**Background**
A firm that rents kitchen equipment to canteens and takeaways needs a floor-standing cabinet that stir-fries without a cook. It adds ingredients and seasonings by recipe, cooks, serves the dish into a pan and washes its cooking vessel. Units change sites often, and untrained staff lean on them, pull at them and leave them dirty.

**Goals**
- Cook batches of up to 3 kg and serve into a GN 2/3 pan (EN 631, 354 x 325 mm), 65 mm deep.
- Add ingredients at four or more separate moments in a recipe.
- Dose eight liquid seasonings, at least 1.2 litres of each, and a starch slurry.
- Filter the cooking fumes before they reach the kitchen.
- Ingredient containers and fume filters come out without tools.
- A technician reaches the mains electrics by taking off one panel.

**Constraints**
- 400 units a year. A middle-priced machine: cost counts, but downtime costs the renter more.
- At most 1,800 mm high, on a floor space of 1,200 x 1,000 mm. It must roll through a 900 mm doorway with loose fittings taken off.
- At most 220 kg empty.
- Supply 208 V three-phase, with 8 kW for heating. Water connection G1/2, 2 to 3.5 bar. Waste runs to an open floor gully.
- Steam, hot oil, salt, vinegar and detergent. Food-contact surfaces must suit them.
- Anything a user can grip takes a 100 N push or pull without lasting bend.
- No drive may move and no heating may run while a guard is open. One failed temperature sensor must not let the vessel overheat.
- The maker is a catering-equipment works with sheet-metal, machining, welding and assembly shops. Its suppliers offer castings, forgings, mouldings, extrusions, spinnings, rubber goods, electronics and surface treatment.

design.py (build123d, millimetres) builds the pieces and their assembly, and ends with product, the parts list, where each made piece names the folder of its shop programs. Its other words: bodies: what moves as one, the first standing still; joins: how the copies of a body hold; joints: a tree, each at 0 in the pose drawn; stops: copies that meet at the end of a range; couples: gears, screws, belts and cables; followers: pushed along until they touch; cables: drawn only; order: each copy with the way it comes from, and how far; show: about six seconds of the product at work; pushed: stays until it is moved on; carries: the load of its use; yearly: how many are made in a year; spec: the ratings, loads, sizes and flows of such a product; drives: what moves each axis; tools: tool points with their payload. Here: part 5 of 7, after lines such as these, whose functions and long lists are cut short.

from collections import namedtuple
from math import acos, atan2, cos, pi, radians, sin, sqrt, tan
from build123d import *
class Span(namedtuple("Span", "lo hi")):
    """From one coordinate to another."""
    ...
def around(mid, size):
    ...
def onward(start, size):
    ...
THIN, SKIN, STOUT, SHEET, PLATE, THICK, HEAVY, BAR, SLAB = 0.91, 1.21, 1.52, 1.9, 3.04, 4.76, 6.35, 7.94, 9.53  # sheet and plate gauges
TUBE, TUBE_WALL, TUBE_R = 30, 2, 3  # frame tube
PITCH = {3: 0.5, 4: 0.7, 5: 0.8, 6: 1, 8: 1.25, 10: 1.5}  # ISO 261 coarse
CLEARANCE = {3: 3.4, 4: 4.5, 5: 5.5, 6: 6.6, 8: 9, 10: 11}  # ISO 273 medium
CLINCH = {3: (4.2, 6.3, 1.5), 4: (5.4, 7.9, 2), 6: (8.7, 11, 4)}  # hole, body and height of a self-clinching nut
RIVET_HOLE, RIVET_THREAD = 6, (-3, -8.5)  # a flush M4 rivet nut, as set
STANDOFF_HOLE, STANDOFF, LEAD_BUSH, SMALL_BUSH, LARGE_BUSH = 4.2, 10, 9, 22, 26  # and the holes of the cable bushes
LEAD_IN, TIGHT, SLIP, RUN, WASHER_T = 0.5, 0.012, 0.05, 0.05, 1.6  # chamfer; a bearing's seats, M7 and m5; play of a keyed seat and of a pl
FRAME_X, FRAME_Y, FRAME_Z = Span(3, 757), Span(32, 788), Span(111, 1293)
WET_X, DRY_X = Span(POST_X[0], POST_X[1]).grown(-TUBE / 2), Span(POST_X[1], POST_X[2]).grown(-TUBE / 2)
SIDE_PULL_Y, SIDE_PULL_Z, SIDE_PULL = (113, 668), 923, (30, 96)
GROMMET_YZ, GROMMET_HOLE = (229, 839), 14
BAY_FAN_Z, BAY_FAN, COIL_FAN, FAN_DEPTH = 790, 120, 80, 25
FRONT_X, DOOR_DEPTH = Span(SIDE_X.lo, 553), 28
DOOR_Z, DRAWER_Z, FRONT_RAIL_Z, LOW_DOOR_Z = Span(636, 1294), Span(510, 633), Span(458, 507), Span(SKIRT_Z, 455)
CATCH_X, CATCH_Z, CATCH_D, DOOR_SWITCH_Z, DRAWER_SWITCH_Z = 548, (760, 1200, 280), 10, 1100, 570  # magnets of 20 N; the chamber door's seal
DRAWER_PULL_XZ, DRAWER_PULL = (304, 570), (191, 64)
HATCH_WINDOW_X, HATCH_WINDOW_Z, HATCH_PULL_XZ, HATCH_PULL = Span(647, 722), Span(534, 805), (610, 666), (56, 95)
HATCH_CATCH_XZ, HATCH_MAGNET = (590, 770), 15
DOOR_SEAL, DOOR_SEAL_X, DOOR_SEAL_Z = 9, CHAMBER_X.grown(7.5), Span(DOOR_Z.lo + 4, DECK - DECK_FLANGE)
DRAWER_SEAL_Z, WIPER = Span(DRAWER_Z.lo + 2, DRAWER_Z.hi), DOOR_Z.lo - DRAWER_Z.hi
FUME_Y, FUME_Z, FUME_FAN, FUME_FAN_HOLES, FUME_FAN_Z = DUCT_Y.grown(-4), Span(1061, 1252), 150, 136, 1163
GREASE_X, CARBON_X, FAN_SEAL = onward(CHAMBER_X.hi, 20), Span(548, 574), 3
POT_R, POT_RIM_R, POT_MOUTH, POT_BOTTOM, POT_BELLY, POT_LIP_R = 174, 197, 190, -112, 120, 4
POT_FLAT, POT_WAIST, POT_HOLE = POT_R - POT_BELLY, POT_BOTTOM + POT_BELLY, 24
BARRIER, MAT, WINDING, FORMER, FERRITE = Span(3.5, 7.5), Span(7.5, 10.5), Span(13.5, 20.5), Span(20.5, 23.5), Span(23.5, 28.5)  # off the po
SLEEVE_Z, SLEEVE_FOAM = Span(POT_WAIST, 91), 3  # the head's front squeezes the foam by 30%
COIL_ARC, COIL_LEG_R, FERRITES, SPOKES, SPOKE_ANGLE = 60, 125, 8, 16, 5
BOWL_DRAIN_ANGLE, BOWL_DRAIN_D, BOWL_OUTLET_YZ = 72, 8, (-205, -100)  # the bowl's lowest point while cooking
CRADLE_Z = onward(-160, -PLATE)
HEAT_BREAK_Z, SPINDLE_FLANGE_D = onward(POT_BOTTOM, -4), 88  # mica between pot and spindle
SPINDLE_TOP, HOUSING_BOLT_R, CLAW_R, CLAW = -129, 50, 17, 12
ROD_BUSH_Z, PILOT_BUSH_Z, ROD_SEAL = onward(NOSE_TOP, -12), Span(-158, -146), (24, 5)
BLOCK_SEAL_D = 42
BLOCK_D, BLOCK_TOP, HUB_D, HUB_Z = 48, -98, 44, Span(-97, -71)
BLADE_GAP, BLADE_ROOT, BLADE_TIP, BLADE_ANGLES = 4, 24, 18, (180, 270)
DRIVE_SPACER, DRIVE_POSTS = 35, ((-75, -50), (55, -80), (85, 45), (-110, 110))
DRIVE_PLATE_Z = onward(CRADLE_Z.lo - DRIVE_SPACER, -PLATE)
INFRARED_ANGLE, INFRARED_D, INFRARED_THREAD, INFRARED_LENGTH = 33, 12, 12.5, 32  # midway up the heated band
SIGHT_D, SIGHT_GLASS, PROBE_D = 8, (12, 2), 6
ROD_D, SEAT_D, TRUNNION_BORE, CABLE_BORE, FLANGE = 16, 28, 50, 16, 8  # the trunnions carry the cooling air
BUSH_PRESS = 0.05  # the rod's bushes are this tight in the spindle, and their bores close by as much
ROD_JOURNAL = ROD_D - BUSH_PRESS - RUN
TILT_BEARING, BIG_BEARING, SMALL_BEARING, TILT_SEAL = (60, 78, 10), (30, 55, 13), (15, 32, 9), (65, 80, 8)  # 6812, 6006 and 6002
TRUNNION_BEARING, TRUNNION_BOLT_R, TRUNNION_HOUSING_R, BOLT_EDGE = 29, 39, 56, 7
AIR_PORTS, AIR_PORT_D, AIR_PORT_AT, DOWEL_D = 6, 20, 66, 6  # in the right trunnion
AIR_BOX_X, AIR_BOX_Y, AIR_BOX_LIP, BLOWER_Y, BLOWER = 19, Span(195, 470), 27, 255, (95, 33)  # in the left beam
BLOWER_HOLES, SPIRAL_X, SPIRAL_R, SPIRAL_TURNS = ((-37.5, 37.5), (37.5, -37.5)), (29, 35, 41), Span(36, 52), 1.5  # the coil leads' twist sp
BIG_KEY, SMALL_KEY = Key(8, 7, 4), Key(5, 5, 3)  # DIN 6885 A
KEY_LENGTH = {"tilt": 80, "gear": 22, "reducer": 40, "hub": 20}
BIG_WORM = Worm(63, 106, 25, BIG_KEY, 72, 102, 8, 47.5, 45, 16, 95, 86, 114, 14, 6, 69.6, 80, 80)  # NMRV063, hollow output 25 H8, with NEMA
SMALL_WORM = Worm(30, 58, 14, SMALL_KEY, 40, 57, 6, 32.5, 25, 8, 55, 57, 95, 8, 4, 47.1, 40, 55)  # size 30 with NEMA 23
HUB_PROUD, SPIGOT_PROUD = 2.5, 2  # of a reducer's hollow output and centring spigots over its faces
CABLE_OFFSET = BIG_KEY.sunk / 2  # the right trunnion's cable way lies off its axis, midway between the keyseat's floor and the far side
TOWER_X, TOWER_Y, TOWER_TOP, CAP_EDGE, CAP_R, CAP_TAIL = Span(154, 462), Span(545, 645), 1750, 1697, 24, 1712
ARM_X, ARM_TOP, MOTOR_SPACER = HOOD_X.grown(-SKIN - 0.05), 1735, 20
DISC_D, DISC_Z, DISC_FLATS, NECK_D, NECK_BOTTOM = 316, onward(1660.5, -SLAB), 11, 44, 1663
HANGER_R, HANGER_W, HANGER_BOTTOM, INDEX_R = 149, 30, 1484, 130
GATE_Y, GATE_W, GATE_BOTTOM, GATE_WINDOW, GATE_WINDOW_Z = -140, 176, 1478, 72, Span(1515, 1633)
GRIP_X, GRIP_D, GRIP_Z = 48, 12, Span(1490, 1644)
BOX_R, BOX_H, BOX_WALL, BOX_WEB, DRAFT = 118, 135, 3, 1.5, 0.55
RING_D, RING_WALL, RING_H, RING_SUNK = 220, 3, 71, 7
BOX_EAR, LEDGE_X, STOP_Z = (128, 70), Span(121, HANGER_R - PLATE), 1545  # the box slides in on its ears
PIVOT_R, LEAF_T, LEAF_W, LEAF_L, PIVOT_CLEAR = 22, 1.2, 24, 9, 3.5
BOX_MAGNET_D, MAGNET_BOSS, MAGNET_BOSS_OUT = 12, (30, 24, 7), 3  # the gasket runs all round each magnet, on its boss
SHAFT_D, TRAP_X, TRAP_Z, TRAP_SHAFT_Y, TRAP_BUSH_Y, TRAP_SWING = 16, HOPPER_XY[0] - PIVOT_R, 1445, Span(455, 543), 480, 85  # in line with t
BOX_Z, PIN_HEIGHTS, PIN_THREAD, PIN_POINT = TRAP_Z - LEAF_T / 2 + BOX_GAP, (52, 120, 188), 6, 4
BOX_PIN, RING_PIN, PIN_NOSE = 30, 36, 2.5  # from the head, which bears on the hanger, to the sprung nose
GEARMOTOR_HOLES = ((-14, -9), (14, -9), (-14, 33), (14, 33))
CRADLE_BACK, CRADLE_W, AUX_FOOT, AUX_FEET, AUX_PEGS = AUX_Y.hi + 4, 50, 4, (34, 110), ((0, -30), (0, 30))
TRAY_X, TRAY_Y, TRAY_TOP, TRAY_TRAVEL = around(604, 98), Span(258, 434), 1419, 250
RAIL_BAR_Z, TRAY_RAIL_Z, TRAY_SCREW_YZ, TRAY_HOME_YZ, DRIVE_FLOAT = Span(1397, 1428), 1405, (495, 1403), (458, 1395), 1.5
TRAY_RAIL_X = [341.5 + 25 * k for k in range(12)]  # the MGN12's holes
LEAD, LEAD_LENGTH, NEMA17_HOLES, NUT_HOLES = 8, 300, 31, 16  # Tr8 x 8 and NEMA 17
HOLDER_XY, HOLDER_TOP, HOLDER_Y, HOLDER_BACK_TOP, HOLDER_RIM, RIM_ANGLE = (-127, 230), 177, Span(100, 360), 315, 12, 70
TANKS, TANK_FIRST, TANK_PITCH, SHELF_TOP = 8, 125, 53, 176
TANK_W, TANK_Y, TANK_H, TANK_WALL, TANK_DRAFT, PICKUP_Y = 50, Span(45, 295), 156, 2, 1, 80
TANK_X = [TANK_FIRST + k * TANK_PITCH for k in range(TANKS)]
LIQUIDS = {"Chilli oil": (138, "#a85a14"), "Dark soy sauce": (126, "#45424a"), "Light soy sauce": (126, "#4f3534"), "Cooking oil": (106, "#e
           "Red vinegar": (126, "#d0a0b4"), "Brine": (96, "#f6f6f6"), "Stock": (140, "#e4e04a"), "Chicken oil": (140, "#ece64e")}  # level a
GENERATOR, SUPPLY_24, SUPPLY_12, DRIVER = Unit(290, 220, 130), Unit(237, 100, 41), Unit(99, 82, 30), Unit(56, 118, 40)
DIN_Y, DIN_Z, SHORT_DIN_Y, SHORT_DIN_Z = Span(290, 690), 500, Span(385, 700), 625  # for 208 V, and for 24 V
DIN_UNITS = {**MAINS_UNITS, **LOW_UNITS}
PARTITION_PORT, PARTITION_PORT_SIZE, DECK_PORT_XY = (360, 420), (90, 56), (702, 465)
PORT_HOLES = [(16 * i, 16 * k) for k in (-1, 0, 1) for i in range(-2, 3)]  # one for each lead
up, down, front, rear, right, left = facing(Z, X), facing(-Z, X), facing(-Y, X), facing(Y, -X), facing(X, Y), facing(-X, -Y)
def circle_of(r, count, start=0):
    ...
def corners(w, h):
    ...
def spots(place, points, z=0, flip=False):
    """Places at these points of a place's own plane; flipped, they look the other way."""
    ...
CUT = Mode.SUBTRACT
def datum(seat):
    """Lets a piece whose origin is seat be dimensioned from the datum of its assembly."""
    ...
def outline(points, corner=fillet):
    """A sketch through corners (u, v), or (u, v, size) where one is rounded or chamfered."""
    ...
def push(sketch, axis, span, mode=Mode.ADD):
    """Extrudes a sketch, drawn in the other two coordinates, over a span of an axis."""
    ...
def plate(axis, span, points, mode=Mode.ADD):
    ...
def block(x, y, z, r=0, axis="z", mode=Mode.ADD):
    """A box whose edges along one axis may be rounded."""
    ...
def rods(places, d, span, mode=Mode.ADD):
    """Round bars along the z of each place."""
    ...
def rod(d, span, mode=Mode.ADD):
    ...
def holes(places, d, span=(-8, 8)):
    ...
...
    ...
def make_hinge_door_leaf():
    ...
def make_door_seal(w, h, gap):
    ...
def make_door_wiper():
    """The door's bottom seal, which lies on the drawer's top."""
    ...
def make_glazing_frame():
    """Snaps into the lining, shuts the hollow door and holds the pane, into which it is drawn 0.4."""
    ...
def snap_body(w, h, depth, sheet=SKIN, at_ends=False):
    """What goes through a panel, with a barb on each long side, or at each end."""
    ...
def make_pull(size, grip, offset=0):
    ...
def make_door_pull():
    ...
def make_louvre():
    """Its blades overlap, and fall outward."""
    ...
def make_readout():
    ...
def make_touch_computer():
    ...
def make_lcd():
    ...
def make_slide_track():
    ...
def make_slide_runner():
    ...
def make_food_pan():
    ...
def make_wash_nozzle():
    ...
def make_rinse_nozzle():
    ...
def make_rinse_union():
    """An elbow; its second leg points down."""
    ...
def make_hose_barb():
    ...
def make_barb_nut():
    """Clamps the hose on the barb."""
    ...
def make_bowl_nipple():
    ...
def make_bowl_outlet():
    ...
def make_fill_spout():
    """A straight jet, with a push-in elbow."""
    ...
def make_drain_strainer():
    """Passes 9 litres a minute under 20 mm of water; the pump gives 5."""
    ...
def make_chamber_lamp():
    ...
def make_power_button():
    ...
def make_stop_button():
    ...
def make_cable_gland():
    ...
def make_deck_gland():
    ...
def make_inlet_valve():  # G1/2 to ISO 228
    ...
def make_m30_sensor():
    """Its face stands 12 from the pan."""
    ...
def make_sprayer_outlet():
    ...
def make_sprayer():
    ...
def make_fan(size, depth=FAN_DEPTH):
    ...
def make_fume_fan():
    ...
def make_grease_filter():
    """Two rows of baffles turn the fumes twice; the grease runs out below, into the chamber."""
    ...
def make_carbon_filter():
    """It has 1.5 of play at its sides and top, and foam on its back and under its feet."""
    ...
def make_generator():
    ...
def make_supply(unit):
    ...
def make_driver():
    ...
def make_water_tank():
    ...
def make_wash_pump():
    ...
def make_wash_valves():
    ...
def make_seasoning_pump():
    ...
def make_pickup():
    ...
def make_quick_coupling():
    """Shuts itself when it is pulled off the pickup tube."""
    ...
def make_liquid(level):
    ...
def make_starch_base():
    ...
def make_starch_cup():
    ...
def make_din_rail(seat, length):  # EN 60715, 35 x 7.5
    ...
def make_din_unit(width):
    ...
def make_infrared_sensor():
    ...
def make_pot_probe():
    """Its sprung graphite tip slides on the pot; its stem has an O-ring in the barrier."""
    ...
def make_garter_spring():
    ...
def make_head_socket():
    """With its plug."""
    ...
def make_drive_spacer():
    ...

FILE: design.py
def make_heat_break():
    with BuildPart() as part:
        add(make_ring(POT_HOLE, SPINDLE_FLANGE_D, HEAT_BREAK_Z))
        with datum(GEAR_AT):
            holes(CLAWS, 5.1)
            drill(BLOCK_SCREWS)
    return part.part


def make_cable_liner():
    """Lines the right trunnion's narrow end; the reducer's hollow output passes over its collar."""
    (start, end), tube, collar = CABLE_WAY, CABLE_BORE / 2 - 0.1, BIG_WORM.bore / 2 - CABLE_OFFSET - LEAD_IN
    return make_stepped((7, end + 2, 0.8), (collar, end + 2), (collar, end), (tube, end), (tube, start), (tube + 0.6, start), (tube - 0.3, start - 3), (7, start - 3))


def make_blower():
    d, deep = BLOWER
    with BuildPart() as part:
        rod(d, (0, deep))
        block((0, d / 2), (-d / 2 + 40, d / 2), (0, deep))
        rods(spots(up(), BLOWER_HOLES), 12, (0, deep))
        rod(d - 8, (2, deep - 2), CUT)
        block((0, d / 2), (-d / 2 + 42, d / 2 - 4), (2, deep - 2), mode=CUT)  # outlet
        holes([up()], 70, (0, 2))  # inlet
        rod(40, (8, deep))
        with Locations([Rot(0, 0, 30 * k) for k in range(12)]):
            block((19, 39), around(0, 1.5), (8, deep - 4))
        holes(spots(up(), BLOWER_HOLES), CLEARANCE[4], (0, deep))
    return part.part


def coil_section(layer, start, end):
    """A layer round the pot's belly, between two angles up from the bottom."""
    point = lambda off, a: (POT_FLAT + (POT_BELLY + off) * sin(radians(a)), POT_WAIST - (POT_BELLY + off) * cos(radians(a)))
    with BuildSketch(mode=Mode.PRIVATE) as sketch:
        with BuildLine():
            for off in layer:
                ThreePointArc(point(off, start), point(off, (start + end) / 2), point(off, end))
            for angle in (start, end):
                Line(point(layer[0], angle), point(layer[1], angle))
        make_face()
    return sketch.sketch


def coil_layer(layer, start, end, mode=Mode.ADD):
    revolve((Plane.XZ * coil_section(layer, start, end)).faces(), Axis.Z, mode=mode)


def make_barrier():
    with BuildPart() as part:
        coil_layer(BARRIER, 0, 90)
        add(make_ring(2 * POT_FLAT - 14, 2 * POT_FLAT, (POT_BOTTOM - BARRIER.hi, POT_BOTTOM - BARRIER.lo)))
        holes([INFRARED_SEAT], SIGHT_D, (0, FORMER.lo))
        holes([SIGHT_SEAT], SIGHT_GLASS[0] + 0.1, (0, 4))
        holes([PROBE_SEAT], PROBE_D + 0.05, (0, FORMER.lo))
        holes([BOWL_DRAIN_SEAT], BOWL_DRAIN_D, (-1, 6))
    return part.part


def make_coil_mat():
    """With the pot at 300 C it passes 110 W, into the air between it and the winding. Cooled on both faces, the winding then stays near 150 C."""
    with BuildPart() as part:
        coil_layer(MAT, 2, COIL_ARC + 3)
        holes([INFRARED_SEAT, PROBE_SEAT], SIGHT_D, (0, FORMER.lo))
    return part.part


def make_bottom_seal():
    """Its heel is pressed into the barrier's bore. As fitted: its spring lifts the lip 0.6 higher when the pot is off."""
    inner, bore, seat, heel = POT_FLAT - 8.5, POT_FLAT - 7 + 0.04, POT_BOTTOM - BARRIER.lo, POT_BOTTOM - BARRIER.hi
    return make_stepped((inner, heel), (bore, heel), (bore, seat), (POT_FLAT - 0.5, seat), (POT_FLAT - 0.5, seat + 1.2), (inner + 2, seat + 1.2), (POT_FLAT - 0.5, POT_BOTTOM), (POT_FLAT - 1.5, POT_BOTTOM), (inner, seat + 1.6))


def make_heat_sleeve(z=SLEEVE_Z):
    """Keeps the pot's heat from the leads. What is left, with the losses of coil and motors some 450 W, warms the 35 m3 an hour that the blower gets through the trunnions by 38 K."""
    return make_ring(2 * (POT_R + BARRIER.lo), 2 * (POT_R + BARRIER.hi), z)


def make_coil_winding():
    with BuildPart() as part:
        coil_layer(WINDING, 7, COIL_ARC - 2)
        for angle in range(11, COIL_ARC - 4, 4):
            coil_layer((WINDING.lo - 1, WINDING.lo + 2), angle - 0.3, angle + 0.3, CUT)  # between the turns
        holes([INFRARED_SEAT, PROBE_SEAT], INFRARED_D, (-1, FORMER.lo))  # two turns part round the thermometer's sight and the probe
    return part.part


def make_coil_former():
    """A wheel of spokes, open to the cooling air; a post at either end of each carries mat and barrier clear of the winding."""
    legs, start, end, seats = spots(up(), circle_of(COIL_LEG_R, 4, 45)), 3, COIL_ARC + 2, [INFRARED_SEAT, PROBE_SEAT]
    openings = coil_section((0, FORMER.lo + 0.5), 1, end + 2) + coil_section((FORMER.lo, FORMER.hi + 1), start + 5, end - 6)
    opening = Solid.revolve(Plane.XZ.location * openings.face(), 360 / SPOKES - SPOKE_ANGLE, Axis.Z)
    with BuildPart(mode=Mode.PRIVATE) as feet:
        rods(legs, 16, (CRADLE_Z.hi, POT_BOTTOM + 12))
        coil_layer((0, FORMER.lo + 1), start, end, CUT)
    with BuildPart() as part:
        coil_layer((MAT.hi, FORMER.hi), start, end)
        coil_layer((0, FORMER.lo), start + 3, end - 3, CUT)
        add([Rot(0, 0, 360 * k / SPOKES + SPOKE_ANGLE / 2) * opening for k in range(SPOKES)], mode=CUT)
        add(feet.part)
        holes(legs, 5, onward(CRADLE_Z.hi, 15))
        rods(seats, 20, (-INFRARED_THREAD, -1))
        holes(seats, INFRARED_D, (-INFRARED_THREAD, 1))
    return part.part


def make_ferrite():
    with BuildPart() as part:
        push(coil_section(FERRITE, 12, COIL_ARC - 6), "y", around(0, 15))
    return part.part


def reducer_bolts(size):
    return circle_of(size.bolt_r, 4, 45)


def make_reducer_case(size):
    worm, wheel, wide = motor_at(size), size.centres - size.worm_r, 0.3 * size.thick
    with BuildPart() as part:
        block(around(0, 2 * size.half), (-size.half, size.high), (0, size.thick), 0.2 * size.half)
        for k in (-2, -1, 0, 1, 2):
            block(around(0, 2 * size.half), onward(size.high, -5), around(size.thick * (0.5 + k / 6.5), 0.07 * size.thick), mode=CUT)  # cooling ribs
        rod(size.spigot, Span(0, size.thick).grown(SPIGOT_PROUD))
        rods([worm], 0.62 * size.side, (size.half - size.reach - 1, 0))
        with Locations(worm):
            block(around(0, size.side), around(0, size.side), (-8, 0), 4)
        holes([up()], size.hub + 0.1, Span(0, size.thick).grown(SPIGOT_PROUD))
        holes([up()], 2 * wheel + 1, around(size.thick / 2, wide + 0.2))
        holes([worm], size.shaft + 6.1, (6 - size.half - size.reach, 0))
        holes([worm], 2 * size.worm_r + 1, around(-size.reach, size.half + 0.2))
        holes(spots(worm, corners(size.motor_holes, size.motor_holes)), size.motor_bolt, (-8, 0))
        for z in (onward(0, 2 * size.bolt), onward(size.thick, -2 * size.bolt)):
            holes(spots(up(), reducer_bolts(size)), size.bolt, z)
    return part.part


def make_worm_wheel(size):
    hub = Span(0, size.thick).grown(HUB_PROUD)
    with BuildPart() as part:
        rod(size.hub, hub)
        rod(2 * (size.centres - size.worm_r) - 0.6, around(size.thick / 2, 0.3 * size.thick))
        holes([up()], size.bore, hub)
        keyway(size.bore, size.key, hub)
    return part.part


def flatted(d, span, mode=Mode.ADD):
    """A motor's shaft with its flat toward +y."""
    with BuildSketch(mode=Mode.PRIVATE) as section:
        Circle(d / 2)
        with Locations((0, d - 1)):
            Rectangle(d, d, mode=CUT)
    push(section.sketch, "z", span, mode)


def make_worm(size):
    with BuildPart() as part:
        rod(size.shaft + 6, (7 - size.half - size.reach, -2))
        rod(2 * size.worm_r, around(-size.reach, size.half))
        flatted(size.shaft, (-22, 0), CUT)
    return part.part


def make_motor(size):
    with BuildPart() as part:
        block(around(0, size.side), around(0, size.side), (0, 6), 4)
        rod(size.side - 2, (0, size.motor))
        holes([up()], size.shaft + 0.1, (0, size.motor - 4))
        holes([up()], size.side / 2 + 1, (11.9, size.motor - 19.9))
        holes(spots(up(), corners(size.motor_holes, size.motor_holes)), CLEARANCE[size.motor_bolt])
    return part.part


def make_rotor(size):
    with BuildPart() as part:
        flatted(size.shaft, (-21, 0))
        rod(size.shaft, (0, size.motor - 5))
        rod(size.side / 2, (12, size.motor - 20))
    return part.part


def make_gearmotor():
    with BuildPart() as part:
        block(around(0, 40), (-20, 39), (-36, 0), 4)
        rods([rear(4, 39, -18)], 31, (0, 72))
        rod(14, (0, 1))
        holes([up()], 8.1, (-30, 1))
        holes([up()], 23, (-24.1, -11.9))
        holes(spots(up(), GEARMOTOR_HOLES), 4, (-8, 0))
    return part.part


def make_gearmotor_shaft():
    with BuildPart() as part:
        rod(8, (-29, 2))
        rod(22, (-24, -12))
        flatted(8, (2, 15))
    return part.part


def make_stepper():
    with BuildPart() as part:
        push(outline([(x, y, 4) for x, y in ((-21, -21), (21, -21), (21, 21), (-21, 21))], chamfer), "z", (-48, 0))
        rod(22, (0, 1.8))
        holes([up()], 8.1, (-44, 2))
        holes([up()], 25, (-36.1, -9.9))
        holes(spots(up(), corners(NEMA17_HOLES, NEMA17_HOLES)), 3, (-6, 0))
    return part.part


def make_lead_screw():
    return make_stepped((0, -43), (4, -43), (4, -36), (12, -36), (12, -10), (4, -10), (4, LEAD_LENGTH, 1), (0, LEAD_LENGTH))


def make_lead_nut():
    with BuildPart() as part:
        turned([(4.05, 1.5), (5.1, 1.5), (5.1, 0), (11, 0), (11, -3.5), (5.1, -3.5), (5.1, -13.5), (4.05, -13.5)])
        holes(spots(up(), [(-NUT_HOLES / 2, 0), (NUT_HOLES / 2, 0)]), 3, (-3.5, 0))
    return part.part


def rail_section(play=0):
    side = [(6 + play, 0), (6 + play, 4), (5 + play, 5), (6 + play, 6), (6 + play, 8 + play)]
    return side + [(-y, z) for y, z in side[::-1]]


def make_tray_rail():  # MGN12, with a stopper at each end
    run = Span(-TRAY_TRAVEL, 0).grown(22.5)
    with BuildPart() as part:
        plate("x", run.grown(5), rail_section())
        for x in (onward(run.lo, -5), onward(run.hi, 5)):
            block(x, around(0, 12), (8, 11))
        with datum(RAIL_BAR_AT):
            seats = [front(x, TOWER_Y.lo - HEAVY - 3.5, TRAY_RAIL_Z) for x in TRAY_RAIL_X]
            holes(seats, CLEARANCE[3], (-4, 0))
            holes(seats, 6, (0, 5))
    return part.part


def make_tray_block():
    with BuildPart() as part:
        block(around(0, 45), around(0, 27), (3, 13))
        plate("x", around(0, 45), rail_section(0.04), CUT)
        holes(spots(up(), corners(20, 20), 13), 3, (-4, 0))
    return part.part


def make_clinch_nut(d):
    hole, body, high = CLINCH[d]
    return make_stepped((d / 2, high), (body / 2, high), (body / 2, 0), (hole / 2, 0), (hole / 2, -0.9), (d / 2, -0.9))


def make_rivet_nut():
    (start, end), knurl = RIVET_THREAD, RIVET_HOLE / 2 + 0.04
    return make_stepped((2.2, 0), (knurl, 0), (knurl, start), (knurl - 0.1, start), (knurl - 0.1, end), (2, end), (2, start), (2.2, start))


def make_port_trim():
    w, h = PARTITION_PORT_SIZE
    with BuildPart() as part:
        block(around(0, w + 6), around(0, h + 6), (0, 1.5), 4)
        snap_body(w - 0.4, h - 0.4, 6)
        holes(spots(up(), PORT_HOLES), 4)
    return part.part


def make_cable_bush(hole, sheet):
    neck, end = hole / 2 - 0.15, -sheet - 3
    return make_stepped((neck - 1, 1.5, 0.5), (neck + 2, 1.5, 0.5), (neck + 2, 0), (neck, 0), (neck, -sheet), (neck + 0.65, -sheet), (neck - 0.3, end), (neck - 1, end))


def make_pin(d, length):
    return make_stepped((0, 0), (d / 2, 0, d / 20), (d / 2, length, d / 20), (0, length))


def make_magnet(length, d=CATCH_D):
    return make_stepped((0, 0), (d / 2, 0, 0.2), (d / 2, length, 0.2), (0, length))


def make_grommet():
    neck = GROMMET_HOLE / 2
    return make_stepped((4.5, 3), (10, 3, 1.5), (10, 0), (neck, 0), (neck, -SKIN), (neck + 1, -SKIN), (neck - 0.5, -3), (4.5, -3))


def make_m8_sensor(d=8):
    return make_stepped((0, 0), (d / 2, 0, 0.4), (d / 2, -50, 0.4), (0, -50))


def make_door_tag():
    with BuildPart() as part:
        block(around(0, 8), around(0, 20), (0, 1.5), 2)
    return part.part


def make_polymer_bush():
    bore, neck = SHAFT_D / 2 + RUN, SHAFT_D / 2 + 1
    return make_stepped((bore, 1), (neck + 3, 1), (neck + 3, 0), (neck, 0), (neck, -PLATE), (neck + 0.5, -PLATE), (neck - 0.3, -7), (bore, -7))


def flap_leaf(way, knuckles):
    leaf = around(0, LEAF_T)
    block(sorted((way * 2.3, way * LEAF_L)), around(0, LEAF_W), leaf)
    for y in knuckles:
        rods([rear()], 4, y)
        block(onward(0, way * 2.4), y, leaf)


def make_hub_leaf():
    with BuildPart() as part:
        flap_leaf(-1, [(-LEAF_W / 2, -4.05), (4.05, LEAF_W / 2)])
        rods([rear()], 2, around(0, LEAF_W))
    return part.part


def make_flap_leaf():
    with BuildPart() as part:
        flap_leaf(1, [(-4, 4)])
        holes([rear()], 2.05)
    return part.part


def make_tapping_screw():
    return make_stepped((0, -9.5), (0.3, -9.5), (1.45, -7.2), (1.45, 0), (2.75, 0), (2.75, 1.4), (1.8, 2.4), (0, 2.4))


def make_thumb_pin(length, nose):
    """Its sprung nose ends in a cone of 118 degrees."""
    point, shank, tip = PIN_POINT / 2, PIN_THREAD / 2, -length - nose
    return make_stepped((0, tip), (point, tip + 0.3 * PIN_POINT), (point, -length), (shank, -length), (shank, 0), (5, 0), (5, 8), (7, 8), (7, 14, 1), (0, 14))


def copies(piece, places):
    return [place * piece for place in places]

def screws(standard):
    return copies(make_screw(standard), SCREW_PLACES[standard])


def key_at(seat, d, key, mid):
    return seat * Pos(d / 2 - key.sunk, 0, mid)


if __name__ == "__main__":
    liquid = {name: seat * make_liquid(level) for seat, (name, (level, _)) in zip(TANK_SEATS, LIQUIDS.items())}
    assembly = Compound(children=[
        POSTS["left", "front"] * make_left_front_post(),  # Left front post-1
        POSTS["middle", "front"] * make_middle_front_post(),  # Middle front post-1
        POSTS["right", "front"] * make_right_front_post(),  # Right front post-1
        POSTS["middle", "rear"] * make_middle_rear_post(),  # Middle rear post-1
        POSTS["left", "rear"] * make_left_rear_post(),  # Left rear post-1
        POSTS["right", "rear"] * make_right_rear_post(),  # Right rear post-1
        HOLDER_RAIL_AT * make_holder_rail(),  # Holder rail-1
        *copies(make_skirt_rail(), SKIRT_RAILS),  # Skirt rail
        *copies(make_depth_rail(), DEPTH_RAILS),  # Depth rail
        *copies(make_long_rail(), LONG_RAILS),  # Long rail
        *copies(make_short_rail(), SHORT_RAILS),  # Short rail
        *copies(make_caster_plate(), CASTER_PLATES),  # Caster plate
        BASE_AT * make_base_plate(),  # Base plate-1
        PARTITION_AT * make_partition(),  # Partition-1
        COLUMN_WALL_AT * make_column_wall(),  # Column wall-1
        *copies(make_trunnion_beam(), BEAMS),  # Trunnion beam
        *copies(make_caster_fork(), CASTERS),  # Caster fork
        *copies(make_caster_wheel(), WHEELS),  # Caster wheel

        DECK_AT * make_deck(),  # Deck-1
        LEFT_PANEL_AT * make_left_panel(),  # Left panel-1
        LEFT_COVER_AT * make_left_cover(),  # Left cover-1
        *copies(make_cover_hook(), COVER_HOOKS),  # Cover hook
        RIGHT_PANEL_AT * make_right_panel(),  # Right panel-1
        REAR_PANEL_AT * make_rear_panel(),  # Rear panel-1
        *copies(make_louvre(), LOUVRES),  # Louvre
        VENT_HOOD_AT * make_vent_hood(),  # Vent hood-1
        *copies(make_pull(SIDE_PULL, (14, 78)), SIDE_PULLS),  # Side pull
        *copies(make_grommet(), GROMMETS),  # Grommet
        BAY_FAN_AT * make_fan(BAY_FAN),  # Bay fan-1
        HOLDER_AT * make_box_holder(),  # Box holder-1
        *copies(make_holder_rim(), [HOLDER_AT * quarter * Rot(0, 0, -RIM_ANGLE / 2) for quarter in QUARTERS]),  # Holder rim
        FRONT_RAIL_AT * make_front_rail(),  # Front rail-1
        DOOR_AT * make_chamber_door(),  # Chamber door-1
        DOOR_AT * make_chamber_door_lining(),  # Chamber door lining-1
        *copies(make_door_seal(DOOR_SEAL, DOOR_SEAL_Z.size, FRAME_Y.lo - SKIN - DOOR_DEPTH), [rear(x, DOOR_DEPTH, DOOR_SEAL_Z.mid) for x in DOOR_SEAL_X]),  # Door side seal
        rear(DOOR_SEAL_X.mid, DOOR_DEPTH, DOOR_SEAL_Z.hi + DOOR_SEAL / 2) * make_door_seal(DOOR_SEAL_X.size + DOOR_SEAL, DOOR_SEAL, FRAME_Y.lo - SHEET - DOOR_DEPTH),  # Door top seal-1
        WINDOW_AT * make_chamber_gasket(),  # Chamber gasket-1
        WINDOW_AT * pane(WINDOW),  # Chamber pane-1
        WINDOW_AT * make_glazing_frame(),  # Glazing frame-1
        down(FRONT_X.mid, DOOR_DEPTH / 2, DOOR_Z.lo) * make_door_wiper(),  # Door bottom seal-1
        DOOR_PULL_AT * make_door_pull(),  # Door pull-1
        DOOR_TAG_AT * make_door_tag(),  # Door tag-1
        *copies(make_drip_lip(), DRIP_LIPS),  # Drip lip
        LOW_DOOR_AT * make_seasoning_door(),  # Seasoning door-1
        LOW_DOOR_AT * make_seasoning_door_lining(),  # Seasoning door lining-1
        LOW_WINDOW_AT * make_seasoning_gasket(),  # Seasoning gasket-1
        LOW_WINDOW_AT * pane(LOW_WINDOW),  # Seasoning pane-1
        *copies(make_hinge_post_leaf(), HINGES),  # Hinge post leaf
        *copies(make_hinge_door_leaf(), HINGES),  # Hinge door leaf
        *copies(make_magnet(4), CATCHES),  # Catch magnet
        HATCH_CATCH_AT * make_magnet(HATCH_MAGNET),  # Hatch magnet-1
        HATCH_CATCH_AT * make_hatch_keeper(),  # Hatch keeper-1
        DRAWER_AT * make_drawer_front(),  # Drawer front-1
        DRAWER_AT * make_drawer_lining(),  # Drawer lining-1
        *copies(make_door_seal(DOOR_SEAL, DRAWER_SEAL_Z.size, FRAME_Y.lo - SKIN - DOOR_DEPTH), [rear(x, DOOR_DEPTH, DRAWER_SEAL_Z.mid) for x in DOOR_SEAL_X]),  # Drawer side seal
        rear(DOOR_SEAL_X.mid, DOOR_DEPTH, DRAWER_SEAL_Z.lo + DOOR_SEAL / 2) * make_door_seal(DOOR_SEAL_X.size - DOOR_SEAL, DOOR_SEAL, FRAME_Y.lo - SKIN - DOOR_DEPTH),  # Drawer bottom seal-1
        DRAWER_PULL_AT * make_pull(DRAWER_PULL, (160, 30)),  # Drawer pull-1
        DRAWER_TAG_AT * make_door_tag(),  # Drawer tag-1
        PAN_AT * make_pan_carrier(),  # Pan carrier-1
        PAN_AT * make_food_pan(),  # Food pan-1
        *copies(make_slide_track(), SLIDES),  # Slide track
        *copies(make_slide_runner(), SLIDES),  # Slide runner
        COLUMN_AT * make_column(),  # Column-1
        SCREEN_AT * make_screen_housing(),  # Screen housing-1
        SCREEN_AT * make_touch_computer(),  # Touch computer-1
        SCREEN_AT * make_lcd(),  # Touch glass-1
        READOUT_AT * make_readout(),  # Readout-1
        BUTTON_AT * make_power_button(),  # Power button-1
        STOP_AT * make_stop_button(),  # Stop button-1
        HATCH_AT * make_hatch(),  # Hatch-1
        HATCH_WINDOW_AT * make_hatch_gasket(),  # Hatch gasket-1
        HATCH_WINDOW_AT * pane(HATCH_WINDOW),  # Hatch pane-1
        HATCH_PULL_AT * make_pull(HATCH_PULL, (18, 64), 6),  # Hatch pull-1
        *copies(make_ring(4.3, 9, (0, 0.8)), [place * down(0, 0, -SHEET) for place in HATCH_PIVOTS.places]),  # Pivot washer
        NICHE_AT * make_niche(),  # Niche-1
        NICHE_AT * make_niche_floor(),  # Niche floor-1
        NICHE_ROOF_AT * make_niche_roof(),  # Niche roof-1
        STARCH_AT * make_starch_base(),  # Starch stirrer-1
        STARCH_AT * make_starch_cup(),  # Starch cup-1
        SPRAYER_AT * make_sprayer_hook(),  # Sprayer hook-1
        SPRAYER_AT * make_sprayer(),  # Sprayer-1
        OUTLET_AT * make_sprayer_outlet(),  # Sprayer outlet-1

        LEFT_WALL_AT * make_left_wall(),  # Left wall-1
        RIGHT_WALL_AT * make_right_wall(),  # Right wall-1
        SUMP_AT * make_sump(),  # Sump-1
        SUMP_AT * make_drain_pipe(),  # Drain pipe-1
        SUMP_AT * make_drain_strainer(),  # Drain strainer-1
        AIR_TRAP_AT * make_air_trap(),  # Air trap-1
        NOZZLE_SEAT_AT * make_nozzle_seat(),  # Nozzle seat-1
        NOZZLE_GASKET_AT * make_nozzle_gasket(),  # Nozzle gasket-1
        NOZZLE_BLOCK_AT * make_nozzle_block(),  # Nozzle block-1
        *copies(make_nozzle_tube(), NOZZLES),  # Nozzle tube
        *copies(make_hose_barb(), BARBS),  # Hose barb
        *copies(make_barb_nut(), BARBS),  # Barb nut
        WASH_AT * make_wash_nozzle(),  # Wash nozzle-1
        RINSE_AT * make_rinse_pipe(),  # Rinse pipe-1
        RINSE_STAY_AT * make_rinse_stay(),  # Rinse stay-1
        RINSE_AT * RINSE_TIP * make_rinse_nozzle(),  # Rinse nozzle-1
        RINSE_UNION_AT * make_rinse_union(),  # Rinse union-1
        SPOUT_AT * make_fill_spout(),  # Fill spout-1
        LAMP_AT * make_chamber_lamp(),  # Chamber lamp-1
        PAN_SENSOR_AT * make_m30_sensor(),  # Pan sensor-1
        DUCT_AT * make_duct_rear(),  # Duct rear-1
        DUCT_AT * make_duct_front(),  # Duct front-1
        DUCT_AT * make_duct(),  # Duct-1
        DUCT_AT * make_duct_roof(),  # Duct roof-1
        DUCT_AT * make_filter_stop(),  # Filter stop-1
        DUCT_AT * make_carbon_filter(),  # Carbon filter-1
        GREASE_AT * make_grease_filter(),  # Grease filter-1
        FUME_FAN_AT * make_fume_fan(),  # Fume fan-1
        rear(DRY_X.mid, FRAME_Y.hi, FUME_FAN_Z) * make_ring(FUME_FAN - 8, FUME_FAN + 6, (-FAN_SEAL - 1.3, 0)),  # Fan seal-1

        CHEEKS[0] * make_left_cheek(),  # Left cheek-1
        CHEEKS[1] * make_right_cheek(),  # Right cheek-1
        *copies(make_cheek_gasket(), CHEEK_GASKETS),  # Cheek gasket
        HEAD * make_head_cradle(),  # Head cradle-1
        *copies(make_head_lug(), HEAD_LUGS),  # Head lug
        HEAD * make_head_front(),  # Head front-1
        *copies(make_head_shell(), [HEAD, HEAD * Rot(0, 0, 180)]),  # Head shell
        HEAD * make_shell_strap(),  # Shell strap-1
        HEAD * make_outer_seal(),  # Outer seal-1
        HEAD * make_garter_spring(),  # Garter spring-1
        HEAD * make_press_plate(),  # Press plate-1
        HEAD * make_bottom_seal(),  # Bottom seal-1
        HEAD * make_barrier(),  # Coil barrier-1
        HEAD * make_heat_sleeve(),  # Heat sleeve-1
        HEAD * make_heat_sleeve(onward(SLEEVE_Z.hi, SLEEVE_FOAM)),  # Sleeve seal-1
        HEAD * SIGHT_SEAT * make_pin(*SIGHT_GLASS),  # Sight glass-1
        HEAD * BOWL_DRAIN_SEAT * make_bowl_nipple(),  # Bowl nipple-1
        BOWL_OUTLET_AT * make_bowl_outlet(),  # Bowl outlet-1
        HEAD * make_coil_mat(),  # Coil mat-1
        HEAD * make_coil_winding(),  # Coil winding-1
        HEAD * make_coil_former(),  # Coil former-1
        *copies(make_ferrite(), [HEAD * Rot(0, 0, 360 * (k + 0.5) / FERRITES) for k in range(FERRITES)]),  # Ferrite

        COIL_FAN_AT * make_fan(COIL_FAN),  # Coil fan-1
        HEAD * INFRARED_SEAT * make_infrared_sensor(),  # Infrared sensor-1
        HEAD * PROBE_SEAT * make_pot_probe(),  # Pot probe-1
        *copies(make_head_socket(), SOCKETS),  # Head socket
        HEAD * make_spindle_housing(),  # Spindle housing-1
        *copies(make_bearing_ring(BIG_BEARING, True), SPINDLE_BEARINGS),  # Outer ring 6006
        *copies(make_bearing_ring(BIG_BEARING, False), SPINDLE_BEARINGS),  # Inner ring 6006
        HEAD * make_ring(61, 85, onward(SPINDLE_TOP, 2.5)),  # Thrust race-1
        HEAD * make_ring(60, 84, onward(SPINDLE_TOP + 2.5, 2.5)),  # Thrust cage-1
        GEAR_AT * make_spindle(),  # Spindle-1
        GEAR_AT * make_ring(ROD_D, 20 + BUSH_PRESS, ROD_BUSH_Z),  # Rod bush-1
        GEAR_AT * make_ring(ROD_D, 18 + BUSH_PRESS, PILOT_BUSH_Z),  # Pilot bush-1
        GEAR_AT * make_heat_break(),  # Heat break-1
        *copies(make_pin(5, CLAW), [claw * Pos(0, 0, SHEET - 0.1 - CLAW) for claw in CLAWS]),  # Claw
        GEAR_AT * make_pot(),  # Pot-1
        GEAR_AT * make_pressing_block(),  # Pressing block-1
        GEAR_AT * make_ring(ROD_JOURNAL, ROD_SEAL[0] + 0.1, onward(POT_BOTTOM + SHEET, ROD_SEAL[1])),  # Rod seal-1
        GEAR_AT * Pos(0, 0, POT_BOTTOM + SHEET + 0.8) * make_o_ring(BLOCK_SEAL_D),  # Block seal-1
        GEAR_AT * make_pot_gear(),  # Pot gear-1
        key_at(GEAR_AT, SEAT_D, BIG_KEY, GEAR_KEY_MID) * make_key(BIG_KEY, KEY_LENGTH["gear"]),  # Gear key-1
        PINION_AT * make_pinion_shaft(),  # Pinion shaft-1
        HEAD * make_rod_shaft(),  # Rod shaft-1
        HEAD * make_rod_hub(),  # Rod hub-1
        *copies(make_rod_blade(), [HEAD * Rot(0, 0, angle) for angle in BLADE_ANGLES]),  # Rod blade
        key_at(HEAD, SMALL_WORM.bore, SMALL_KEY, HUB_Z.mid) * make_key(SMALL_KEY, KEY_LENGTH["hub"]),  # Hub key-1
        *copies(make_key(SMALL_KEY, KEY_LENGTH["reducer"]), [key_at(seat, SMALL_WORM.bore, SMALL_KEY, OUTPUT_Z.mid) for seat in (PINION_AT, HEAD)]),  # Reducer key
        *copies(make_ring(6.4, 18, (-WASHER_T, 0)), [*PINION_END_SCREW.places, *ROD_END_SCREW.places, HUB_SCREW.places[0] * Pos(0, 0, -0.5), *DISC_SCREW.places]),  # End washer
        HUB_SCREW.places[0] * Pos(0, 0, -0.5) * make_ring(6.4, 12, (0, 0.5)),  # Spring washer-1
        HEAD * make_drive_plate(),  # Drive plate-1
        *copies(make_drive_spacer(), spots(HEAD, DRIVE_POSTS, DRIVE_PLATE_Z.hi)),  # Drive spacer
        *copies(make_reducer_case(SMALL_WORM), [POT_DRIVE, ROD_DRIVE]),  # Head reducer
        *copies(make_worm_wheel(SMALL_WORM), [WORM_WHEELS["pot"], WORM_WHEELS["rod"]]),  # Head worm wheel
        *copies(make_worm(SMALL_WORM), [MOTORS["pot"], MOTORS["rod"]]),  # Head worm
        *copies(make_motor(SMALL_WORM), [MOTORS["pot"], MOTORS["rod"]]),  # Head motor
        *copies(make_rotor(SMALL_WORM), [MOTORS["pot"], MOTORS["rod"]]),  # Head rotor
        TURN_SENSOR_AT * make_m8_sensor(),  # Turn sensor-1

        TRUNNIONS[0] * make_left_trunnion(),  # Left trunnion-1
        TRUNNIONS[1] * make_right_trunnion(),  # Right trunnion-1
        *copies(make_trunnion_housing(), JOURNALS),  # Trunnion housing
        *copies(make_journal_shim(), JOURNALS),  # Journal shim
        *copies(make_bearing_ring(TILT_BEARING, True), [place * Pos(0, 0, TRUNNION_BEARING) for place in JOURNALS]),  # Outer ring 6812
        *copies(make_bearing_ring(TILT_BEARING, False), [place * Pos(0, 0, TRUNNION_BEARING) for place in TRUNNIONS]),  # Inner ring 6812
        *copies(make_ring(TILT_SEAL[0], TILT_SEAL[1] + 0.2, onward(TRUNNION_BEARING - 2, -TILT_SEAL[2])), JOURNALS),  # Lip seal
        DOWEL_AT * make_pin(DOWEL_D, 10),  # Trunnion dowel-1
        TRUNNIONS[1] * CABLE_WAY_AT * make_cable_liner(),  # Cable liner-1
        AIR_BOX_AT * make_air_box(),  # Air box-1
        BLOWER_AT * make_blower(),  # Head blower-1
        TRUNNIONS[1] * make_tilt_flag(),  # Tilt flag-1
        TILT_SENSOR_AT * make_m8_sensor(),  # Tilt home sensor-1
        *copies(make_torque_post(), TORQUE_POSTS),  # Torque post
        JOURNALS[1] * make_torque_plate(),  # Torque plate-1
        key_at(TRUNNIONS[1], BIG_WORM.bore, BIG_KEY, TILT_KEY_MID) * make_key(BIG_KEY, KEY_LENGTH["tilt"]),  # Tilt key-1
        TILT_DRIVE * make_reducer_case(BIG_WORM),  # Tilt reducer-1
        WORM_WHEELS["tilt"] * make_worm_wheel(BIG_WORM),  # Tilt worm wheel-1
        MOTORS["tilt"] * make_worm(BIG_WORM),  # Tilt worm-1
        MOTORS["tilt"] * make_motor(BIG_WORM),  # Tilt motor-1
        MOTORS["tilt"] * make_rotor(BIG_WORM),  # Tilt rotor-1

        TOWER_AT * make_tower(),  # Tower-1
        TOWER_AT * make_tower_cap(),  # Tower cap-1
        TOWER_AT * make_tower_back(),  # Tower back-1
        TOWER_AT * make_tower_stiffener(),  # Tower stiffener-1
        TOWER_AT * make_deflector(),  # Deflector-1
        *copies(make_tower_foot(), TOWER_FEET),  # Tower foot
        ARM_AT * make_hopper_arm(),  # Hopper arm-1
        ARM_AT * make_hood(),  # Hood-1
        HOOD_SIDES[0] * make_hood_left(),  # Hood left-1
        HOOD_SIDES[1] * make_hood_right(),  # Hood right-1
        ARM_AT * make_hopper_neck(),  # Hopper neck-1
        *copies(make_bearing_ring(SMALL_BEARING, True), NECK_BEARINGS),  # Outer ring 6002
        *copies(make_bearing_ring(SMALL_BEARING, False), NECK_BEARINGS),  # Inner ring 6002
        ARM_AT * make_hopper_spindle(),  # Hopper spindle-1
        HOPPER * make_ring(SMALL_BEARING[0] + 0.1, 19, Span(NECK_BOTTOM, NECK_TOP).grown(-SMALL_BEARING[2])),  # Bearing spacer-1
        HOPPER * make_ring(SMALL_BEARING[0] + 0.1, 20, (DISC_Z.hi, NECK_BOTTOM)),  # Disc shim-1
        MOTOR_PLATE_AT * make_motor_plate(),  # Motor plate-1
        *copies(make_ring(3.2, 8, (0, MOTOR_SPACER)), spots(ARM_AT, MOTOR_POSTS, PLATE)),  # Motor spacer
        *copies(make_gearmotor(), GEARMOTORS),  # Gear motor
        *copies(make_gearmotor_shaft(), GEARMOTORS),  # Gear motor shaft
        INDEX_SENSOR_AT * make_m8_sensor(),  # Index sensor-1
        BOX_SENSOR_AT * make_m8_sensor(),  # Box sensor-1
        DISC_AT * make_rack_disc(),  # Rack disc-1
        *copies(make_rack_hanger(), HANGERS),  # Rack hanger
        *copies(make_rack_ledge(), LEDGES),  # Rack ledge
        *copies(make_rack_stop(), [HOPPER * rear(x, GATE_Y + PLATE, STOP_Z) for x in (-GRIP_X, GRIP_X)]),  # Rack stop
        DISC_AT * make_rack_frame(),  # Rack frame-1
        *copies(make_rack_grip(), [HOPPER * Pos(x, GATE_Y - GRIP_D / 2, GRIP_Z.lo) for x in (-GRIP_X, GRIP_X)]),  # Rack grip
        *copies(make_thumb_pin(BOX_PIN, PIN_NOSE), BOX_PINS),  # Box pin
        *copies(make_thumb_pin(RING_PIN, HANGER_R - RING_PIN - RING_D / 2), RING_PINS),  # Ring pin
        *copies(make_ingredient_box(), BOXES),  # Ingredient box
        *copies(make_extension_ring(), [box * Pos(0, 0, BOX_H - RING_SUNK) for box in BOXES]),  # Extension ring
        *copies(make_hub_plate(), BOXES),  # Hub plate
        *copies(make_tapping_screw(), HUB_SCREWS),  # Tapping screw
        *copies(make_hub_leaf(), FLAP_HINGES),  # Hub leaf
        *copies(make_flap_leaf(), FLAP_HINGES),  # Flap leaf
        *copies(make_box_flap(), BOX_FLAPS),  # Box flap
        *copies(make_flap_gasket(), BOX_FLAPS),  # Flap gasket
        *copies(make_magnet(4, BOX_MAGNET_D), [box * seat for box in BOXES for seat in MAGNET_SEATS]),  # Box magnet
        FLOOR_AT * make_feeder_floor(),  # Feeder floor-1
        *copies(make_floor_gusset(), GUSSETS),  # Floor gusset
        HOPPER * make_release_arm(),  # Release arm-1
        HOPPER * make_release_fork(),  # Release fork-1
        *copies(make_fork_jaw(), JAWS),  # Fork jaw
        RELEASE_STOP_AT * make_release_stop(),  # Release stop-1
        *copies(make_shaft_flag(), HOME_FLAGS),  # Shaft flag
        *copies(make_m8_sensor(), [place for place, _ in HOME_SENSORS]),  # Home sensor
        TRAP_AT * make_flap_shaft(),  # Flap shaft-1
        BUSHES[0] * make_flap_lug(),  # Flap lug-1
        *copies(make_polymer_bush(), BUSHES),  # Polymer bush
        MAST_AT * make_mast(),  # Mast-1
        MAST_AT * make_mast_cover(),  # Mast cover-1
        BUSHES[1] * make_aux_bracket(),  # Aux bracket-1
        AUX_AT * make_aux_shaft(),  # Aux shaft-1
        AUX_BOX_AT * make_aux_cradle(),  # Aux cradle-1
        AUX_BOX_AT * make_aux_hopper(),  # Aux hopper-1
        *copies(make_magnet(AUX_FOOT), AUX_MAGNETS),  # Aux magnet
        RAIL_BAR_AT * make_rail_bar(),  # Rail bar-1
        RAIL_BAR_AT * make_tray_rail(),  # Tray rail-1
        RAIL_BAR_AT * make_tray_block(),  # Tray block-1
        *copies(make_tray_wall(), TRAY_WALLS),  # Tray wall
        TRAY_AT * make_tray_left(),  # Tray left-1
        TRAY_AT * make_tray_right(),  # Tray right-1
        TRAY_AT * make_tray_carriage(),  # Tray carriage-1
        TRAY_AT * make_tray_brace(),  # Tray brace-1
        FLAP_AT * make_tray_flap(),  # Tray flap-1
        FLAP_AT * make_tray_pad(),  # Tray pad-1
        FLAP_ROD_AT * make_flap_rod(),  # Flap rod-1
        PEDESTAL_AT * make_pedestal(),  # Pedestal-1
        PEDESTAL_AT * make_cam_bar(),  # Cam bar-1
        DRIVE_BOX_AT * make_drive_box_wall(),  # Drive box wall-1
        DRIVE_BOX_AT * make_drive_box_sill(),  # Drive box sill-1
        DRIVE_BOX_AT * make_drive_box(),  # Drive box-1
        BAFFLE_AT * make_baffle(),  # Baffle-1
        *copies(make_baffle_guide(), GUIDES),  # Baffle guide
        BAFFLE_MOUNT_AT * make_baffle_mount(),  # Baffle mount-1
        SENSOR_EAR_AT * make_sensor_ear(),  # Sensor ear-1
        BAFFLE_MOUNT_AT * make_baffle_cover(),  # Baffle cover-1
        *copies(make_stepper(), STEPPERS),  # Stepper
        *copies(make_lead_screw(), STEPPERS),  # Lead screw
        *copies(make_lead_nut(), LEAD_NUTS),  # Lead nut

        SHELF_AT * make_tank_shelf(),  # Tank shelf-1
        *copies(make_tank(), TANK_SEATS),  # Tank
        *copies(make_tank_lid(), [seat * Pos(0, 0, TANK_H) for seat in TANK_SEATS]),  # Tank lid
        *copies(make_pickup(), [Pos(x, PICKUP_Y, SHELF_TOP + TANK_H) for x in TANK_X]),  # Pickup tube
        *copies(make_quick_coupling(), [Pos(x, PICKUP_Y, SHELF_TOP + TANK_H) for x in TANK_X]),  # Quick coupling
        liquid["Chilli oil"],  # Chilli oil-1
        liquid["Dark soy sauce"],  # Dark soy sauce-1
        liquid["Light soy sauce"],  # Light soy sauce-1
        liquid["Cooking oil"],  # Cooking oil-1
        liquid["Red vinegar"],  # Red vinegar-1
        liquid["Brine"],  # Brine-1
        liquid["Stock"],  # Stock-1
        liquid["Chicken oil"],  # Chicken oil-1
        PUMP_PLATE_AT * make_pump_plate(),  # Pump plate-1
        *copies(make_seasoning_pump(), PUMPS),  # Seasoning pump
        WATER_TANK_AT * make_water_tank(),  # Water tank-1
        WASH_PUMP_AT * make_wash_pump(),  # Wash pump-1
        WASH_VALVE_AT * make_wash_valves(),  # Wash valves-1
        INLET_AT * make_inlet_valve(),  # Water inlet valve-1

        GENERATOR_AT * make_generator(),  # Induction generator-1
        SUPPLY_24_AT * make_supply(SUPPLY_24),  # Motor supply-1
        SUPPLY_12_AT * make_supply(SUPPLY_12),  # Computer supply-1
        DRIVERS[0] * make_driver(),  # Tilt driver-1
        *copies(make_driver(), DRIVERS[1:]),  # Head driver
        DIN_RAIL_AT * make_din_rail(DIN_RAIL_AT, DIN_Y.size),  # Top-hat rail-1
        SHORT_DIN_RAIL_AT * make_din_rail(SHORT_DIN_RAIL_AT, SHORT_DIN_Y.size),  # Short top-hat rail-1
        DIN_SEATS["Mains terminal"] * make_din_unit(DIN_UNITS["Mains terminal"][1]),  # Mains terminal-1
        DIN_SEATS["Leakage breaker"] * make_din_unit(DIN_UNITS["Leakage breaker"][1]),  # Leakage breaker-1
        DIN_SEATS["Surge protector"] * make_din_unit(DIN_UNITS["Surge protector"][1]),  # Surge protector-1
        DIN_SEATS["Fuse holder"] * make_din_unit(DIN_UNITS["Fuse holder"][1]),  # Fuse holder-1
        DIN_SEATS["Contactor"] * make_din_unit(DIN_UNITS["Contactor"][1]),  # Contactor-1
        DIN_SEATS["Control fuses"] * make_din_unit(DIN_UNITS["Control fuses"][1]),  # Control fuses-1
        DIN_SEATS["Fan relay"] * make_din_unit(DIN_UNITS["Fan relay"][1]),  # Fan relay-1
        DIN_SEATS["Branch fuses"] * make_din_unit(DIN_UNITS["Branch fuses"][1]),  # Branch fuses-1
        DIN_SEATS["Safety relay"] * make_din_unit(DIN_UNITS["Safety relay"][1]),  # Safety relay-1
        DIN_SEATS["Safety contactor"] * make_din_unit(DIN_UNITS["Safety contactor"][1]),  # Safety contactor-1
        DIN_SEATS["Pot limiter"] * make_din_unit(DIN_UNITS["Pot limiter"][1]),  # Pot limiter-1
        DIN_SEATS["Drive contactor-1"] * make_din_unit(DIN_UNITS["Drive contactor-1"][1]),  # Drive contactor-1
        DIN_SEATS["Drive contactor-2"] * make_din_unit(DIN_UNITS["Drive contactor-2"][1]),  # Drive contactor-2
        MAIN_BOARD_AT * make_main_board(),  # Main board-1
        FEEDER_BOARD_AT * make_feeder_board(),  # Feeder board-1
        GLAND_AT * make_cable_gland(),  # Cable gland-1
        DECK_GLAND_AT * make_deck_gland(),  # Deck gland-1
        DOOR_SWITCH_AT * make_m8_sensor(12),  # Door switch-1
        DRAWER_SWITCH_AT * make_m8_sensor(12),  # Drawer switch-1
        *copies(make_nut(12, 18, 6), [switch * down(0, 0, -SKIN - TUBE) for switch in GUARD_SWITCHES]),  # Lock nut M12
        *copies(make_stepped((0, 0), (2.5, 0), (2.5, 12), (0, 12)), [place * Pos(0, 0, -t) for place, t in zip(EARTH_STUDS, EARTH_SHEETS)]),  # Earth stud
        *copies(make_ring(5.3, 10, (0, 1)), EARTH_STUDS),  # Earth lug
        *copies(make_nut(5, 8, 4.7), [place * Pos(0, 0, 1) for place in EARTH_STUDS]),  # Earth nut
        PORT_TRIM_AT * make_port_trim(),  # Port trim-1

        *copies(make_ring(3, STANDOFF_HOLE, (0, STANDOFF)), STANDOFFS),  # Standoff

        *copies(make_clinch_nut(3), NUT_PLACES["Clinch nut M3"]),  # Clinch nut M3
        *copies(make_clinch_nut(4), NUT_PLACES["Clinch nut M4"]),  # Clinch nut M4
        *copies(make_clinch_nut(6), NUT_PLACES["Clinch nut M6"]),  # Clinch nut M6
        *copies(make_rivet_nut(), NUT_PLACES["Rivet nut M4"]),  # Rivet nut M4
        BLOWER_BUSH_AT * make_cable_bush(LEAD_BUSH, SKIN),  # Blower cable bush-1
        SPIRAL_BUSH_AT * make_cable_bush(SMALL_BUSH, SKIN),  # Spiral cable bush-1
        *copies(make_cable_bush(SMALL_BUSH, SHEET), SMALL_BUSHES.values()),  # Small cable bush
        *copies(make_cable_bush(LARGE_BUSH, PLATE), LARGE_BUSHES.values()),  # Large cable bush
        *copies(make_nut(8, 13), [place * down(0, 0, -back) for place, back in M8_SENSORS.values()] + [hole * side for hole in HOME_HOLES for side in (down(0, 0, -SHEET), up())]),  # Lock nut M8
        *copies(make_nut(16, 22), panel_nuts(16)),  # Lock nut M16
        *copies(make_nut(20.955, 26), panel_nuts(20.955)),  # Lock nut G1_2
        *copies(make_nut(22, 25), panel_nuts(22)),  # Lock nut M22
        *copies(make_nut(25, 32), panel_nuts(25)),  # Lock nut M25
        *copies(make_nut(30, 36), panel_nuts(30)),  # Lock nut M30
        *screws("ISO10642 M4x12"),  # Countersunk screw M4x12
        *screws("ISO10642 M4x16"),  # Countersunk screw M4x16
        *screws("ISO10642 M4x25"),  # Countersunk screw M4x25
        *screws("ISO4026 M4x5"),  # Set screw M4x5
        *screws("ISO4026 M4x6"),  # Set screw M4x6
        *screws("ISO4026 M5x10"),  # Set screw M5x10
        *screws("ISO4762 M3x8"),  # Cap screw M3x8
        *screws("ISO4762 M4x6"),  # Cap screw M4x6
        *screws("ISO4762 M4x12"),  # Cap screw M4x12
        *screws("ISO4762 M5x16"),  # Cap screw M5x16
        *screws("ISO4762 M6x16"),  # Cap screw M6x16
        *screws("ISO4762 M8x16"),  # Cap screw M8x16
        *screws("ISO4762 M10x20"),  # Cap screw M10x20
        *screws("ISO7380 M3x5"),  # Button screw M3x5
        *screws("ISO7380 M3x6"),  # Button screw M3x6
        *screws("ISO7380 M3x10"),  # Button screw M3x10
        *screws("ISO7380 M3x25"),  # Button screw M3x25
        *screws("ISO7380 M4x5"),  # Button screw M4x5
        *screws("ISO7380 M4x6"),  # Button screw M4x6
        *screws("ISO7380 M4x8"),  # Button screw M4x8
        *screws("ISO7380 M4x10"),  # Button screw M4x10
        *screws("ISO7380 M4x12"),  # Button screw M4x12
        *screws("ISO4017 M4x12"),  # Hex screw M4x12
        *screws("ISO7380 M4x14"),  # Button screw M4x14
        *screws("ISO7380 M4x30"),  # Button screw M4x30
        *screws("ISO7380 M4x40"),  # Button screw M4x40
        *screws("ISO7380 M6x12"),  # Button screw M6x12
        *screws("ISO7380 M8x12"),  # Button screw M8x12
    ])


# ================================================================ product: pieces
def made(material, finish, names, **more):
    return {name: {"folder": name.lower().replace(" ", "_"), "material": material, "finish": finish, **more} for name in names.split(", ")}


def bought(what, material, finish, grams, threads=(), **more):
    return {"bought": what, "material": material, "finish": finish, "grams": grams, **({"threads": list(threads)} if threads else {}), **more}


def threads(places, d, span, pitch=None, male=False):
    ends = lambda place: [[round(c, 3) for c in (place * Pos(0, 0, z)).position] for z in span]
    return [{"male": male, "d": d, "pitch": pitch or PITCH[d], "from": ends(place)[0], "to": ends(place)[1]} for place in places]


def panel_thread(d):
    return threads([up()], d, (0, -12), PANEL_THREADS[d][1], True)


def reducer_threads(size):
    faces = threads(spots(up(), reducer_bolts(size)) + spots(up(), reducer_bolts(size), size.thick, True), size.bolt, (0, 2 * size.bolt))
    return faces + threads(spots(motor_at(size), corners(size.motor_holes, size.motor_holes)), size.motor_bolt, (0, -8))


STAINLESS, STEEL, ALUMINIUM, BLACK, GREY = "stainless steel 304", "mild steel S235", "aluminium 6061-T6", "black plastic", "light grey plastic"
BRIGHT = "stainless steel"
CLINCH_STEEL = "age-hardened stainless steel A286"  # self-clinching nuts, standoffs and studs of the kind made for 304 sheet, up to 88 HRB
TILT_REDUCER, HEAD_REDUCER = "worm gearbox NMRV063, 80:1, with NEMA 34 flange", "worm gearbox NMRV030, 40:1, with NEMA 23 flange"
TILT_MOTOR, HEAD_MOTOR = "closed-loop stepper motor NEMA 34, 4.5 N m, 24 V 4 A, with encoder and power-off brake", "brushless motor 57 mm, 24 V 120 W 3000 rpm, with Hall sensors"
GEARMOTOR, STEPPER = "worm gear motor 4058, 24 V 15 W, 10 rpm 4 N m, with Hall encoder", "NEMA 17 stepper motor 24 V 1.2 A with Tr8 x 8 lead screw and nut"
CASTER, HINGE, SLIDE = "swivel caster 84 mm with wheel brake, 150 kg, plate 100 x 66", "stainless butt hinge 50 mm with 110 degree stop", "stainless drawer slide 600 mm, 35 kg, with 20 N hold-in detent"
TRAY_GUIDE, THRUST, COMPUTER = "linear guide MGN12H with end stoppers", "stainless flat needle thrust bearing 60 x 85 x 5 with washers", "10 inch touch panel computer 12 V 18 W"
COIL = "induction coil 8 kW, class H litz on a spoked former with ferrites, thermistor and thermal cut-out"
FLAP_HINGE = "stainless weld-on hinge 24 x 18"
HOT_BEARING, THIN_BEARING = "stainless ball bearing S6006-ZZ C4, 30 x 55 x 13, with PFPE grease for 250 C", "stainless ball bearing S6812-2RS C3, 60 x 78 x 10"
M8_THREAD = threads([up()], 8, (0, -50), 1, True)
